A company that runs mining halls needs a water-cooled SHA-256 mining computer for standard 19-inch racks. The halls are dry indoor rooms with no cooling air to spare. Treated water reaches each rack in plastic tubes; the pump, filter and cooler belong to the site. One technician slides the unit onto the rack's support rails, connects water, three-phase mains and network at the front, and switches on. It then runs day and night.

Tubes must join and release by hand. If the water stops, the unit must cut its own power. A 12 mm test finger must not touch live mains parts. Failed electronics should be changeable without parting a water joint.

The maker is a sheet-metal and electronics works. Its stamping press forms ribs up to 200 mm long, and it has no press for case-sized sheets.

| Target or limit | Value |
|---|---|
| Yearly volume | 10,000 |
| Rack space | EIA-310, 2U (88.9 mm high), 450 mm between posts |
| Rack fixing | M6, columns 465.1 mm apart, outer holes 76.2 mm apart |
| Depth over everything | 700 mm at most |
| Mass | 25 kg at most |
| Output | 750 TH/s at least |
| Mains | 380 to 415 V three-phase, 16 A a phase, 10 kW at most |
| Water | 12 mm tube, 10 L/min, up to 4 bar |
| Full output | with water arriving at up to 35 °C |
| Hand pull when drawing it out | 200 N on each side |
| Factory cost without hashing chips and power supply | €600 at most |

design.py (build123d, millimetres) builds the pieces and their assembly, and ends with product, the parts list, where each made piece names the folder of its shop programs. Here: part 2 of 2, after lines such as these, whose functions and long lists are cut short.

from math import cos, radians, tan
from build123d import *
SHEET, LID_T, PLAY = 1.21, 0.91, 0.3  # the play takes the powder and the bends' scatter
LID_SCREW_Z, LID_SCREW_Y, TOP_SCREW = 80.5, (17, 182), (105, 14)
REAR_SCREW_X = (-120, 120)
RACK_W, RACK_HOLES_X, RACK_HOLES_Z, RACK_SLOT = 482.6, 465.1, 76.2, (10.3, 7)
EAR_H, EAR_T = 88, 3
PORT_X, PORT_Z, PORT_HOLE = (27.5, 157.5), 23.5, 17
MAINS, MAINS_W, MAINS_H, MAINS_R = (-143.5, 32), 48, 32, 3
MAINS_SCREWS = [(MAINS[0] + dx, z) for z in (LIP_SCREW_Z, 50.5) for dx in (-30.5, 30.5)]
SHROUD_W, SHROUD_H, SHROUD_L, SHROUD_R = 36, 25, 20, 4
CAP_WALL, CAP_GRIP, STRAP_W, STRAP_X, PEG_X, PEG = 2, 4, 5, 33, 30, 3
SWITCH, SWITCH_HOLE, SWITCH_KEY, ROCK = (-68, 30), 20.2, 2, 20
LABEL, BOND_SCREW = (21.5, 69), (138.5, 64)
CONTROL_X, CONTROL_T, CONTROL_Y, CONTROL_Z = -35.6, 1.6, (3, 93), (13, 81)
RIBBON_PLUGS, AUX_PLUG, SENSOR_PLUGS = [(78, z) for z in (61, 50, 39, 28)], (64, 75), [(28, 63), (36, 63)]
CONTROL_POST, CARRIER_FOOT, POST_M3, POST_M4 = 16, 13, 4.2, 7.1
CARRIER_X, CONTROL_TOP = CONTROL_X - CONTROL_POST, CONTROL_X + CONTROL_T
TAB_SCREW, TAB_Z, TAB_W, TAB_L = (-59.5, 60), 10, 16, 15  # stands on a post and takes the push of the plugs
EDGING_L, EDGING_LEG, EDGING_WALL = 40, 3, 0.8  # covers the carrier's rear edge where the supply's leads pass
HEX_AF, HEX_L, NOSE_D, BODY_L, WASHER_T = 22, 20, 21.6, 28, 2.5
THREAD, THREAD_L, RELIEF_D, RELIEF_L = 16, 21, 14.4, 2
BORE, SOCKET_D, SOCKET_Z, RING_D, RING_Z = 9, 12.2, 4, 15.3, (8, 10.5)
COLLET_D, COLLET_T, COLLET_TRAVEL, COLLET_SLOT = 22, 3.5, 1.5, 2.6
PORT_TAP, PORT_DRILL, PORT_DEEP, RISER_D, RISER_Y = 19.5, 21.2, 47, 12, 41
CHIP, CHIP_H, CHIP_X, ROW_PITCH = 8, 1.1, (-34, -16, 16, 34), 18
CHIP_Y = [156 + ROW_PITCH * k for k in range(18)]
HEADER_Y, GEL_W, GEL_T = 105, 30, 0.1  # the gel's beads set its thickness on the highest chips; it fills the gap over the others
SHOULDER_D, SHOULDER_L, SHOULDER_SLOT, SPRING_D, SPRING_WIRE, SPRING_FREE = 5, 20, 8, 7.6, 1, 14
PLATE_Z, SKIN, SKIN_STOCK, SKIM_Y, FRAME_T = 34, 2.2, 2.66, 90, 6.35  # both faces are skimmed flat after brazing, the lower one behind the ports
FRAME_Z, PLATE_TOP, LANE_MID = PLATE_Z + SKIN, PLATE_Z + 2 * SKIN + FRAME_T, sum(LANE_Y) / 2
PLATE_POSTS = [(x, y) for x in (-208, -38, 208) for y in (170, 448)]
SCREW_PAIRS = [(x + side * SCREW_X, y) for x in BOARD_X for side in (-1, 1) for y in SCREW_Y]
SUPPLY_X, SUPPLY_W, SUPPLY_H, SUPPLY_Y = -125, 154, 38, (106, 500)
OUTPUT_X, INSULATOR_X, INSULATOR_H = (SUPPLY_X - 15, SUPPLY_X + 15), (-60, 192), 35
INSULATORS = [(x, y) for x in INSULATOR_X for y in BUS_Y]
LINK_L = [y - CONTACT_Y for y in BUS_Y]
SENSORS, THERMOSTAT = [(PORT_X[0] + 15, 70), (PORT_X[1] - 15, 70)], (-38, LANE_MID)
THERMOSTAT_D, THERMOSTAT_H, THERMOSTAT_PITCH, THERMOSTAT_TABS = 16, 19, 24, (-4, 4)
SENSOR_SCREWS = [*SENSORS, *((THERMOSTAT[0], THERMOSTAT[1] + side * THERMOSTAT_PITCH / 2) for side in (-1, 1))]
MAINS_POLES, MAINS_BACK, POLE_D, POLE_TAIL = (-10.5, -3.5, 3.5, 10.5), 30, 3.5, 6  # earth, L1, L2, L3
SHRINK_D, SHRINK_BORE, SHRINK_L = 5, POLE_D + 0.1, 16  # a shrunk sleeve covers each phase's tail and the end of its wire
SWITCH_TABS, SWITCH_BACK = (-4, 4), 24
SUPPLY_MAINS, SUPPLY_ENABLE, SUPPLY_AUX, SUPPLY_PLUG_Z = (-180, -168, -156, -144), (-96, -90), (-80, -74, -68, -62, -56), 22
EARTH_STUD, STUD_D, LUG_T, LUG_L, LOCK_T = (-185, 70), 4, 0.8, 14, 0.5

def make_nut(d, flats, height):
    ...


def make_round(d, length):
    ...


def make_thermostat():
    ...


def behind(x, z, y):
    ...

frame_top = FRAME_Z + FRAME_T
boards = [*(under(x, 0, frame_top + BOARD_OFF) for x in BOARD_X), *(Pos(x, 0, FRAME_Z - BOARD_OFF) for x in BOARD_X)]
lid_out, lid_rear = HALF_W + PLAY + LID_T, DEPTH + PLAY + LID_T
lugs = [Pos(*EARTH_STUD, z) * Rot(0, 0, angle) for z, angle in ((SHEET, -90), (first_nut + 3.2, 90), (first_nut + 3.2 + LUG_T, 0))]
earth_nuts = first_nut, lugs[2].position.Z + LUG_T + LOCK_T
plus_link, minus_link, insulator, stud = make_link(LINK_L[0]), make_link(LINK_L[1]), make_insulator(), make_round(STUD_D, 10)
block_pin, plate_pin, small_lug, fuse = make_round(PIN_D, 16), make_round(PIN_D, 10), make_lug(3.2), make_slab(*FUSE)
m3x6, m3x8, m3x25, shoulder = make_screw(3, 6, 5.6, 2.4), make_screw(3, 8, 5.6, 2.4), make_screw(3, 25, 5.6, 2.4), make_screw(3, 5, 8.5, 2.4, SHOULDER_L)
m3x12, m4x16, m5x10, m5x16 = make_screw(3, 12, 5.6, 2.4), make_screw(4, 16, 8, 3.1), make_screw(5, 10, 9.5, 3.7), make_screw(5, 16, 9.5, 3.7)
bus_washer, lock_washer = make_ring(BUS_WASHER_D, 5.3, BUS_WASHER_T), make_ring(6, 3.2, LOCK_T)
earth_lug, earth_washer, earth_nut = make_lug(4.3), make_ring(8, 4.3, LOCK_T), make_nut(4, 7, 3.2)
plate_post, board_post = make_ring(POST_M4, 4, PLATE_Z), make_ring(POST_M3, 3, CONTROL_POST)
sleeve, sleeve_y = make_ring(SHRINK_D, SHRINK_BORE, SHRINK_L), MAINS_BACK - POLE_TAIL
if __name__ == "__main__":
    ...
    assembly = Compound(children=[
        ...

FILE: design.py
        *[Pos(x, y, SHEET) * insulator for x, y in INSULATORS],  # Bar insulator
        *[Pos(x, y, frame_top) * m4x16 for x, y in INSULATORS],  # Insulator screw
        *[Pos(x, y, PLATE_TOP) * Rot(0, 0, 180) * small_lug for x, y in SENSORS],  # Water sensor
        Pos(*THERMOSTAT, PLATE_TOP) * make_thermostat(),  # Thermostat-1
        *[Pos(x, y, PLATE_TOP + LUG_T) * m3x8 for x, y in SENSOR_SCREWS],  # Sensor screw
        *[Pos(x, y, 0) * plate_post for x, y in PLATE_POSTS],  # Plate standoff
        *[Pos(x, y, PLATE_TOP) * m4x16 for x, y in PLATE_POSTS],  # Plate screw
        Pos(*EARTH_STUD, 0) * make_round(STUD_D, 12),  # Earth stud-1
        *[at * earth_lug for at in lugs],  # Earth lug
        *[Pos(*EARTH_STUD, z - LOCK_T) * earth_washer for z in earth_nuts],  # Earth washer
        *[Pos(*EARTH_STUD, z) * earth_nut for z in earth_nuts],  # Earth nut
        behind(*BOND_SCREW, SHEET) * Rot(0, 0, 180) * small_lug,  # Bond lug-1
        behind(*BOND_SCREW, SHEET + LUG_T) * lock_washer,  # Bond washer-1
        *[behind(x, LID_SCREW_Z, lid_rear) * lock_washer for x in REAR_SCREW_X],  # Lid washer
        behind(*BOND_SCREW, SHEET + LUG_T + LOCK_T) * make_nut(3, 5.5, 2.4),  # Bond nut-1
    ])

    def made(folder, material, finish, **more):
        return {"folder": folder, "material": material, "finish": finish, **more}

    def bought(name, finish, material, grams, **more):
        return {"bought": name, "finish": finish, "material": material, "grams": grams, **more}

    def thread(male, d, pitch, start, end):
        return {"male": male, "d": d, "pitch": pitch, "from": start, "to": end}

    def copies(name, last, first=1):
        return [f"{name}-{k}" for k in range(first, last + 1)]

    def put(names, way, travel=40):
        return {"put": [names] if isinstance(names, str) else names, "from": way, "travel": travel}

    def wire(d, colour, *through):
        return {"d": d, "finish": f"{colour} plastic", "through": [["frame", at, way] for at, way in through]}

    top, below, fore, aft, left, right = (0, 0, 1), (0, 0, -1), (0, -1, 0), (0, 1, 0), (-1, 0, 0), (1, 0, 0)
    sides = [(below, top)] * 2 + [(top, below)] * 2  # each hashboard's face and back
    chips = len(CHIP_X) * len(CHIP_Y)
    springs = len(SCREW_PAIRS)
    floor_posts = [*copies("Plate standoff", 6), *copies("Insulator stud", 4), "Carrier standoff-1", "Earth stud-1"]
    plug_y, plug_z = SUPPLY_Y[0] - 8, PLATE_TOP + SUPPLY_PLUG_Z
    poles = [(MAINS[0] + x, MAINS_BACK, MAINS[1]) for x in MAINS_POLES]
    inlet_earth, supply_earth, panel_earth = (tuple((at * Pos(LUG_L, 0, 2)).position) for at in lugs)
    headers = [(at * Pos(0, HEADER_Y - 3, -2)).position for at in boards]
    rocker_tabs = [(SWITCH[0], SWITCH_BACK, SWITCH[1] + dz) for dz in SWITCH_TABS]
    thermostat_tabs = [(THERMOSTAT[0] + dx, THERMOSTAT[1], PLATE_TOP + THERMOSTAT_H) for dx in THERMOSTAT_TABS]

    def one_face(k, way):
        """Two hashboards with their clamps and links, all fitted from one side of the cold plate."""
        def half(name, count):
            return copies(name, (k + 1) * count, k * count + 1)
        return [{"put": half("Thermal gel", 4), "in_place": "poured"},
                *(put(f"@{group} {2 * k + n}", way) for group in ("hashboard", "backing") for n in (1, 2)),
                put(half("Spring", springs), way), put(half("Shoulder screw", springs), way),
                put(half("Plus link", 2) + half("Minus link", 2), way), put(half("Bus washer", 8), way), put(half("Bus bolt", 8), way)]

    product = {
        "name": "Water-cooled 2U rack miner",
        "yearly": 10000,
        "pieces": {
            "Tray": made("tray", "steel DC01", "#5a5d60 paint"),
            "Lid": made("lid", "steel DC01", "#3e4144 paint"),
            "Front panel": made("front_panel", "steel DC01", "#161616 paint"),
            "Corner bracket": made("corner_bracket", "aluminium A380", "#5a5d60 paint", inside="#161616 paint"),

            "Handle": made("handle", "stainless steel 304", "chrome"),  # polished, not plated; its ends are butt-welded and dressed
            "Board carrier": made("board_carrier", "galvanised steel DX51D", "zinc steel"),
            "Control board": made("control_board", "FR4", "green"),
            "Hashboard": made("hashboard", "FR4", "green"),
            "Backing plate": made("backing_plate", "galvanised steel DX51D", "zinc steel"),
            "Insulating strip": made("insulating_strip", "silicone", "black rubber"),
            "Channel frame": made("channel_frame", "aluminium 6061-T6", "aluminium"),  # as bought; brazed and aged, it ends near T5; skins and fins stay soft
            "Upper skin": made("upper_skin", "aluminium 3003-H14", "aluminium"),
            "Lower skin": made("lower_skin", "aluminium 3003-H14", "aluminium"),
            "Fin": made("fin", "aluminium 3003 brazing sheet", "aluminium"),

            "Port block": made("port_block", "aluminium 6063-T6", "aluminium", threads=[thread(False, THREAD, 1, (0, 0, PORT_Z), (0, PORT_TAP, PORT_Z))]),  # brazed and aged, it ends near T5
            "Fitting body": made("fitting_body", "brass C360", "#c8ae82 nickel", threads=[thread(True, THREAD, 1, (0, 0, -RELIEF_L), (0, 0, -THREAD_L))]),
            "Collet": made("collet", "acetal (POM)", "black plastic", flexible=True),  # only its 1.2 mm fingers bend
            "Collet tooth": made("collet_tooth", "stainless spring steel 301", "stainless steel"),
            "Inlet cap": made("inlet_cap", "rubber EPDM", "black rubber"),
            "Busbar": made("busbar", "copper", "tin"),
            "Contact block": made("contact_block", "copper", "tin"),
            "Thermal pad": made("thermal_pad", "silicone", "#8fa3b8 rubber"),  # a soft gap pad, filled to 5 W/mK
            "Spring": made("spring", "spring steel", "blackened steel"),
            "Hash chip": bought("SHA-256 chip 8 x 8, 3 TH/s, 1.11 V 28.5 W, logic on the core supply", "#2a2a30 plastic", "silicon", 0.2),
            "Board fuse": bought("surface-mount fuse 80 A, at least 32 V DC", "white plastic", "ceramic", 2),
            "Thermal gel": bought("cure-in-place insulating thermal gel 6 W/mK with 0.1 mm spacer beads", "#c9a0a8 rubber", "silicone", 6),
            "Power supply": bought("power supply for a cold plate, 400 V three-phase, with fuses, overload cut-out and shut-down input, 20 V 430 A and 12 V 3 A",
                                   "aluminium", "aluminium", 4500),
            **{name: bought(f"insulated copper braid link 35 mm2, M5 holes {length} apart", colour, "copper", length / 2)
               for name, colour, length in zip(("Plus link", "Minus link"), ("red plastic", "black plastic"), LINK_L)},
            "Bar insulator": bought(f"standoff insulator M4 x {INSULATOR_H}", "red plastic", "PA6-GF30 V0", 9, threads=[
                thread(False, 4, 0.7, (0, 0, z), (0, 0, z + 12)) for z in (0, INSULATOR_H - 12)]),
            "Thermostat": bought("bimetal thermostat KSD301, opens at 65 C", "black plastic", "bakelite", 5),
            "Water sensor": bought("NTC thermistor 10k in an M3 ring lug", "tin", "copper", 1),
            "Block pin": bought("aluminium dowel pin 6 x 16", "aluminium", "aluminium 6061-T6", 1.2),
            "Plate pin": bought("aluminium dowel pin 6 x 10", "aluminium", "aluminium 6061-T6", 0.8),
            "Power inlet": bought("flanged locking power inlet, keyed, three phases and leading earth, 415 V 20 A, with M3 inserts and an eye for a cap", "black plastic", "PA6-GF30 V0", 60, threads=[
                thread(False, 3, 0.5, (x - MAINS[0], z - MAINS[1], -SHEET), (x - MAINS[0], z - MAINS[1], -8)) for x, z in MAINS_SCREWS]),
            "Terminal sleeve": bought(f"adhesive-lined heat-shrink sleeve 6/2, 600 V, 125 C, {SHRINK_L} long", "black plastic", "flame-retardant polyolefin", 0.2),
            "Switch body": bought("round rocker switch 20 mm, 250 V 6 A", "#242424 plastic", "PA6", 4),
            "Rocker": bought("round rocker switch 20 mm, 250 V 6 A", "#242424 plastic", "PA6", 1),
            "Network jack": bought("RJ45 jack with magnetics", "nickel", "brass", 6, inside="black plastic"),
            "Edge strip": bought(f"clip-on edge strip for 1.2 mm sheet, {EDGING_L} long", "black plastic", "PA6 V0", 0.3),
            "Serial label": bought("self-adhesive label 42 x 11.5", "white plastic", "PET", 0.1),
            "Shoulder screw": bought(f"shoulder screw {SHOULDER_D} x {SHOULDER_L}, M3 x 5", "zinc steel", "steel", 4.2, threads=[thread(True, 3, 0.5, (0, 0, -SHOULDER_L), (0, 0, -SHOULDER_L - 5))]),
            "Top screw": bought("wafer head screw M3x5", "zinc steel", "steel", 0.4, threads=[thread(True, 3, 0.5, (0, 0, 0), (0, 0, -5))]),
            "Fitting washer": bought("washer ISO 7092 size 16", "stainless steel", "stainless steel 304", 8),
            "Tube seal": {"bought": "ORING 11.5x2", "material": "rubber EPDM"},
            "Port seal": {"bought": "ORING 11.5x1.5", "material": "rubber EPDM"},
            "Earth lug": bought("ring terminal M4", "tin", "copper", 1),
            "Bond lug": bought("ring terminal M3", "tin", "copper", 1),
            # the toothed washers are drawn flat
            "Earth washer": bought("toothed lock washer DIN 6798 M4", "zinc steel", "steel", 0.2),
            "Bond washer": bought("toothed lock washer DIN 6798 M3", "zinc steel", "steel", 0.1),
            "Lid washer": bought("toothed lock washer DIN 6798 M3", "zinc steel", "steel", 0.1),  # cuts the powder and earths the lid
            "Bus washer": bought("conical spring washer DIN 6796 M5", "zinc steel", "steel", 0.7),
            **{name: {"bought": size} for name, size in {
                "Handle screw": "ISO7045 M3x25", "Panel screw": "ISO7045 M3x6", "Lid screw": "ISO7045 M3x6", "Board screw": "ISO7045 M3x6",
                "Bracket screw": "ISO7045 M3x6", "Carrier screw": "ISO7045 M3x6", "Carrier standoff": f"STANDOFF M3x{TAB_Z}",
                "Inlet screw": "ISO7045 M3x8", "Sensor screw": "ISO7045 M3x8", "Supply screw": "ISO7045 M3x12", "Plate screw": "ISO7045 M4x16",
                "Terminal screw": "ISO7045 M5x16", "Bus bolt": "ISO7045 M5x10", "Insulator screw": "ISO7045 M4x16", "Insulator stud": "STUD M4x10",
                "Plate standoff": f"STANDOFF M4x{PLATE_Z}", "Board standoff": f"STANDOFF M3x{CONTROL_POST}",
                "Earth stud": "STUD M4x12", "Earth nut": "ISO4032 M4", "Bond nut": "ISO4032 M3"}.items()},
        },
        "bodies": {"frame": ["Tray-1"], "rocker": ["Rocker-1"],
                   "inlet collet": ["Collet-1", *copies("Collet tooth", 4)], "outlet collet": ["Collet-2", *copies("Collet tooth", 8, 5)]},
        "joins": [
            *([skin, inner, "braze"] for skin in ("Lower skin-1", "Upper skin-1") for inner in ["Channel frame-1", *copies("Fin", 6)]),
            *([block, "Lower skin-1", "braze"] for block in copies("Port block", 2)),
            *([pin, "Channel frame-1", "braze"] for pin in copies("Block pin", 4) + copies("Plate pin", 2)),
            *([pad, "Upper skin-1", "glue"] for pad in copies("Thermal pad", 2)),  # self-adhesive
            *([gel, "Upper skin-1" if k < 4 else "Lower skin-1", "glue"] for k, gel in enumerate(copies("Thermal gel", 8))),  # cures in place and clings
            *([strip, f"Backing plate-{k // 2 + 1}", "glue"] for k, strip in enumerate(copies("Insulating strip", 8))),  # self-adhesive
            *([block, f"Hashboard-{k // 2 + 1}", "solder"] for k, block in enumerate(copies("Contact block", 8))),
            *([fuse, f"Hashboard-{k // 2 + 1}", "solder"] for k, fuse in enumerate(copies("Board fuse", 8))),
            *([f"Collet-{k // 4 + 1}", tooth, "overmould"] for k, tooth in enumerate(copies("Collet tooth", 8))),
            *([chip, f"Hashboard-{k // chips + 1}", "solder"] for k, chip in enumerate(copies("Hash chip", 4 * chips))),
            *([post, "Tray-1", "press"] for post in floor_posts),
            *([post, "Board carrier-1", "press"] for post in copies("Board standoff", 4)),
            *([sleeve, "Power inlet-1", "glue"] for sleeve in copies("Terminal sleeve", 3)),  # the lining bonds as it shrinks
            ["Edge strip-1", "Board carrier-1", "clamp"],
            ["Network jack-1", "Control board-1", "solder"],
            ["Switch body-1", "Front panel-1", "snap"],
            ["Inlet cap-1", "Front panel-1", "snap"],
            ["Serial label-1", "Front panel-1", "glue"],
        ],
        "joints": [
            {"name": "switch", "type": "hinge", "on": "frame", "moves": "rocker", "at": (SWITCH[0], -1, SWITCH[1]), "axis": left,
             "range": [0, ROCK], "holds_by": ["Rocker-1", "Switch body-1"]},
            # a hand pushes a collet in; the tube and its pressure draw it out and hold it there
            *({"name": f"{port} release", "type": "slide", "on": "frame", "moves": f"{port} collet", "at": (x, -BODY_L, PORT_Z), "axis": aft,
               "range": [0, COLLET_TRAVEL], "holds_by": "hand"} for port, x in zip(("inlet", "outlet"), PORT_X)),
        ],
        "stops": [{"joint": f"{port} release", "at": end, "between": [f"Collet-{k}", f"Fitting body-{k}"]}
                  for k, port in enumerate(("inlet", "outlet"), 1) for end in (0, COLLET_TRAVEL)],
        "limbs": [{"name": "cap", "of": "Inlet cap-1", "box": [[-SHROUD_W, -SHROUD_H, SHROUD_L / 2], [STRAP_X, SHROUD_H, 2 * SHROUD_L]],
                   "at": (MAINS[0] + STRAP_X, -SHROUD_L - CAP_WALL / 2, MAINS[1]), "axis": top, "range": [0, 100]}],
        "cables": [
            *(wire(3.5, colour, (pole, aft), ((pole[0], sleeve_y + SHRINK_L, pole[2]), aft), ((x, plug_y, plug_z), aft))
              for colour, pole, x in zip(("brown", "black", "grey"), poles[1:], SUPPLY_MAINS[1:])),
            wire(3.5, "green", (poles[0], aft), (inlet_earth, aft)),
            wire(3.5, "green", (supply_earth, aft), ((SUPPLY_MAINS[0], plug_y, plug_z), aft)),
            wire(2.5, "green", ((BOND_SCREW[0] - LUG_L, SHEET + 2, BOND_SCREW[1]), left), ((105, 15, 62), (-1, 1, 0)), ((10, 45, 56), left),
                 ((-8, 45, 30), below), ((-30, 45, 7), left), ((-70, 45, 7), left), (panel_earth, left)),
            *(wire(1.6, colour, ((x, plug_y, plug_z), fore), ((CONTROL_X, SUPPLY_Y[0] - 4, 78), right), ((CONTROL_TOP + 7, AUX_PLUG[0] + dy, AUX_PLUG[1]), left))
              for colour, x, dy in zip(("yellow", "black", "blue", "white", "orange"), SUPPLY_AUX, (-5, -2.5, 0, 2.5, 5))),
            *(wire(4, "grey", ((CONTROL_TOP + 4, y, z), right), ((-6, 86, plug.Z + lift), right), ((plug.X - 10, 86, plug.Z + lift), right),
                   (tuple(plug), aft))  # ribbon cables, drawn round
              for (y, z), plug, lift in zip(RIBBON_PLUGS, headers, (2, 8, -2, -8))),
            wire(1.6, "red", (rocker_tabs[0], aft), ((SUPPLY_ENABLE[0], plug_y, plug_z), aft)),
            wire(1.6, "red", (rocker_tabs[1], aft), ((-64, plug_y - 6, 52), aft), ((-56, plug_y + 3, 52), right), ((-43, 130, 58), aft), (thermostat_tabs[0], aft)),
            wire(1.6, "red", (thermostat_tabs[1], fore), ((-38, 130, 60), fore), ((-52, plug_y + 4, 57), left), ((-84, plug_y - 6, 57), left),
                 ((SUPPLY_ENABLE[1], plug_y, plug_z), aft)),
            *(wire(1.2, "black", ((x - LUG_L, y + lead, PLATE_TOP + 2), left), ((x - 30, y - 8 + lead, 56 + 6 * k), left), ((CONTROL_TOP + 6, plug + lead, z), left))
              for k, ((x, y), (plug, z)) in enumerate(zip(SENSORS, SENSOR_PLUGS)) for lead in (-1, 1)),
        ],
        "order": [
            {"group": "cold plate", "steps": [
                {"put": ["Lower skin-1"]}, put(copies("Port block", 2), below), put("Channel frame-1", top),
                put(copies("Block pin", 4) + copies("Plate pin", 2), top), put(copies("Fin", 6), top), put("Upper skin-1", top)]},
            *({"group": f"hashboard {k + 1}", "steps": [
                {"put": [f"Hashboard-{k + 1}"]}, put(copies("Hash chip", (k + 1) * chips, k * chips + 1), face), put(copies("Contact block", 2 * k + 2, 2 * k + 1), back),
                put(copies("Board fuse", 2 * k + 2, 2 * k + 1), back)]}
              for k, (face, back) in enumerate(sides)),
            *({"group": f"backing {k + 1}", "steps": [{"put": [f"Backing plate-{k + 1}"]}, put(copies("Insulating strip", 2 * k + 2, 2 * k + 1), face)]}
              for k, (face, back) in enumerate(sides)),
            {"group": "core", "steps": [
                {"put": ["@cold plate"]}, put(["Thermostat-1", *copies("Water sensor", 2)], top), put(copies("Sensor screw", 4), top),
                put(copies("Thermal pad", 2), top), put("Power supply-1", top, 60), put(copies("Supply screw", 9), top, 60),
                put(copies("Busbar", 2), right, 70), put(copies("Bus washer", 20, 17), top), put(copies("Terminal screw", 4), top, 60),
                *one_face(0, top), *one_face(1, below)]},
            {"group": "controller", "steps": [{"put": ["Control board-1"]}, put("Network jack-1", right)]},
            {"group": "carrier", "steps": [
                {"put": ["Board carrier-1"]}, put(copies("Board standoff", 4), left), put("Edge strip-1", aft),
                put("@controller", right), put(copies("Board screw", 4), right)]},
            {"group": "inlet", "steps": [{"put": ["Power inlet-1"]}, put(copies("Terminal sleeve", 3), aft)]},
            {"group": "front", "steps": [
                {"put": ["Front panel-1"]}, put(copies("Corner bracket", 2), fore), put(copies("Bracket screw", 4), aft),
                put(copies("Handle", 2), fore), put(copies("Handle screw", 4), aft, 60), put("@inlet", aft, 60), put(copies("Inlet screw", 4), fore),
                put(["Switch body-1", "Rocker-1"], fore, 60), put("@carrier", aft), put(copies("Panel screw", 9, 7), fore),
                put("Bond lug-1", aft), put("Bond washer-1", aft), put("Bond nut-1", aft)]},
            *({"group": f"collet {k}", "steps": [{"put": copies("Collet tooth", 4 * k, 4 * k - 3)}, put(f"Collet-{k}", fore)]} for k in (1, 2)),
            *({"group": f"fitting {k}", "steps": [
                {"put": [f"Fitting body-{k}"]}, put(f"Tube seal-{k}", fore), put(f"@collet {k}", fore), put(f"Fitting washer-{k}", aft), put(f"Port seal-{k}", aft)]}
              for k in (1, 2)),
            {"group": "module", "steps": [
                {"put": ["@core"]}, put("@front", fore, 110), put(copies("Panel screw", 6, 5), fore),
                put("@fitting 1", fore, 70), put("@fitting 2", fore, 70)]},
            {"put": ["Tray-1"]}, put(floor_posts, below), put(copies("Bar insulator", 4), top, 90),
            put("Earth lug-1", top, 90), put("Earth washer-1", top, 90), put("Earth nut-1", top, 90),
            put("Earth lug-2", top, 90), put("Earth lug-3", top, 90), put("Earth washer-2", top, 90), put("Earth nut-2", top, 90),
            put("@module", top, 90), put(copies("Plate screw", 6) + copies("Insulator screw", 4), top, 60),
            put(copies("Panel screw", 4), fore), put("Carrier screw-1", top, 90),
            put("Lid-1", top), put(copies("Lid screw", 2), left), put(copies("Lid screw", 4, 3), right),
            put(copies("Lid washer", 2), aft), put(copies("Lid screw", 6, 5), aft), put("Top screw-1", top),
            put(["Inlet cap-1", "Serial label-1"], fore, 50),
        ],
        "show": [
            {"move": {"inlet release": COLLET_TRAVEL, "outlet release": COLLET_TRAVEL}, "seconds": 0.8},
            {"move": {"inlet release": 0, "outlet release": 0}, "seconds": 0.8},
            {"move": {"cap": 100}, "seconds": 1.5},
            {"move": {"switch": ROCK}, "seconds": 0.8},
            {"light": True, "seconds": 2},
        ],
        "spec": {
            "size": [RACK_W, 600, EAR_H], "volts": 400, "watts": 8650,
            "mates": [["Corner bracket-1", "rack 19"]],  # together with Corner bracket-2
            "loads": [{"in": "Channel frame-1", "bar": 4}, *({"on": handle, "newtons": 200, "way": fore} for handle in copies("Handle", 2))],
            # the site's water carries a corrosion inhibitor, and each tube closes its fitting's seal
            "flows": [{"of": "water", "bar": 4, "in": (PORT_X[0], -WASHER_T - SOCKET_Z, PORT_Z), "out": (PORT_X[1], -WASHER_T - SOCKET_Z, PORT_Z), "bore": 6}],
        },
    }
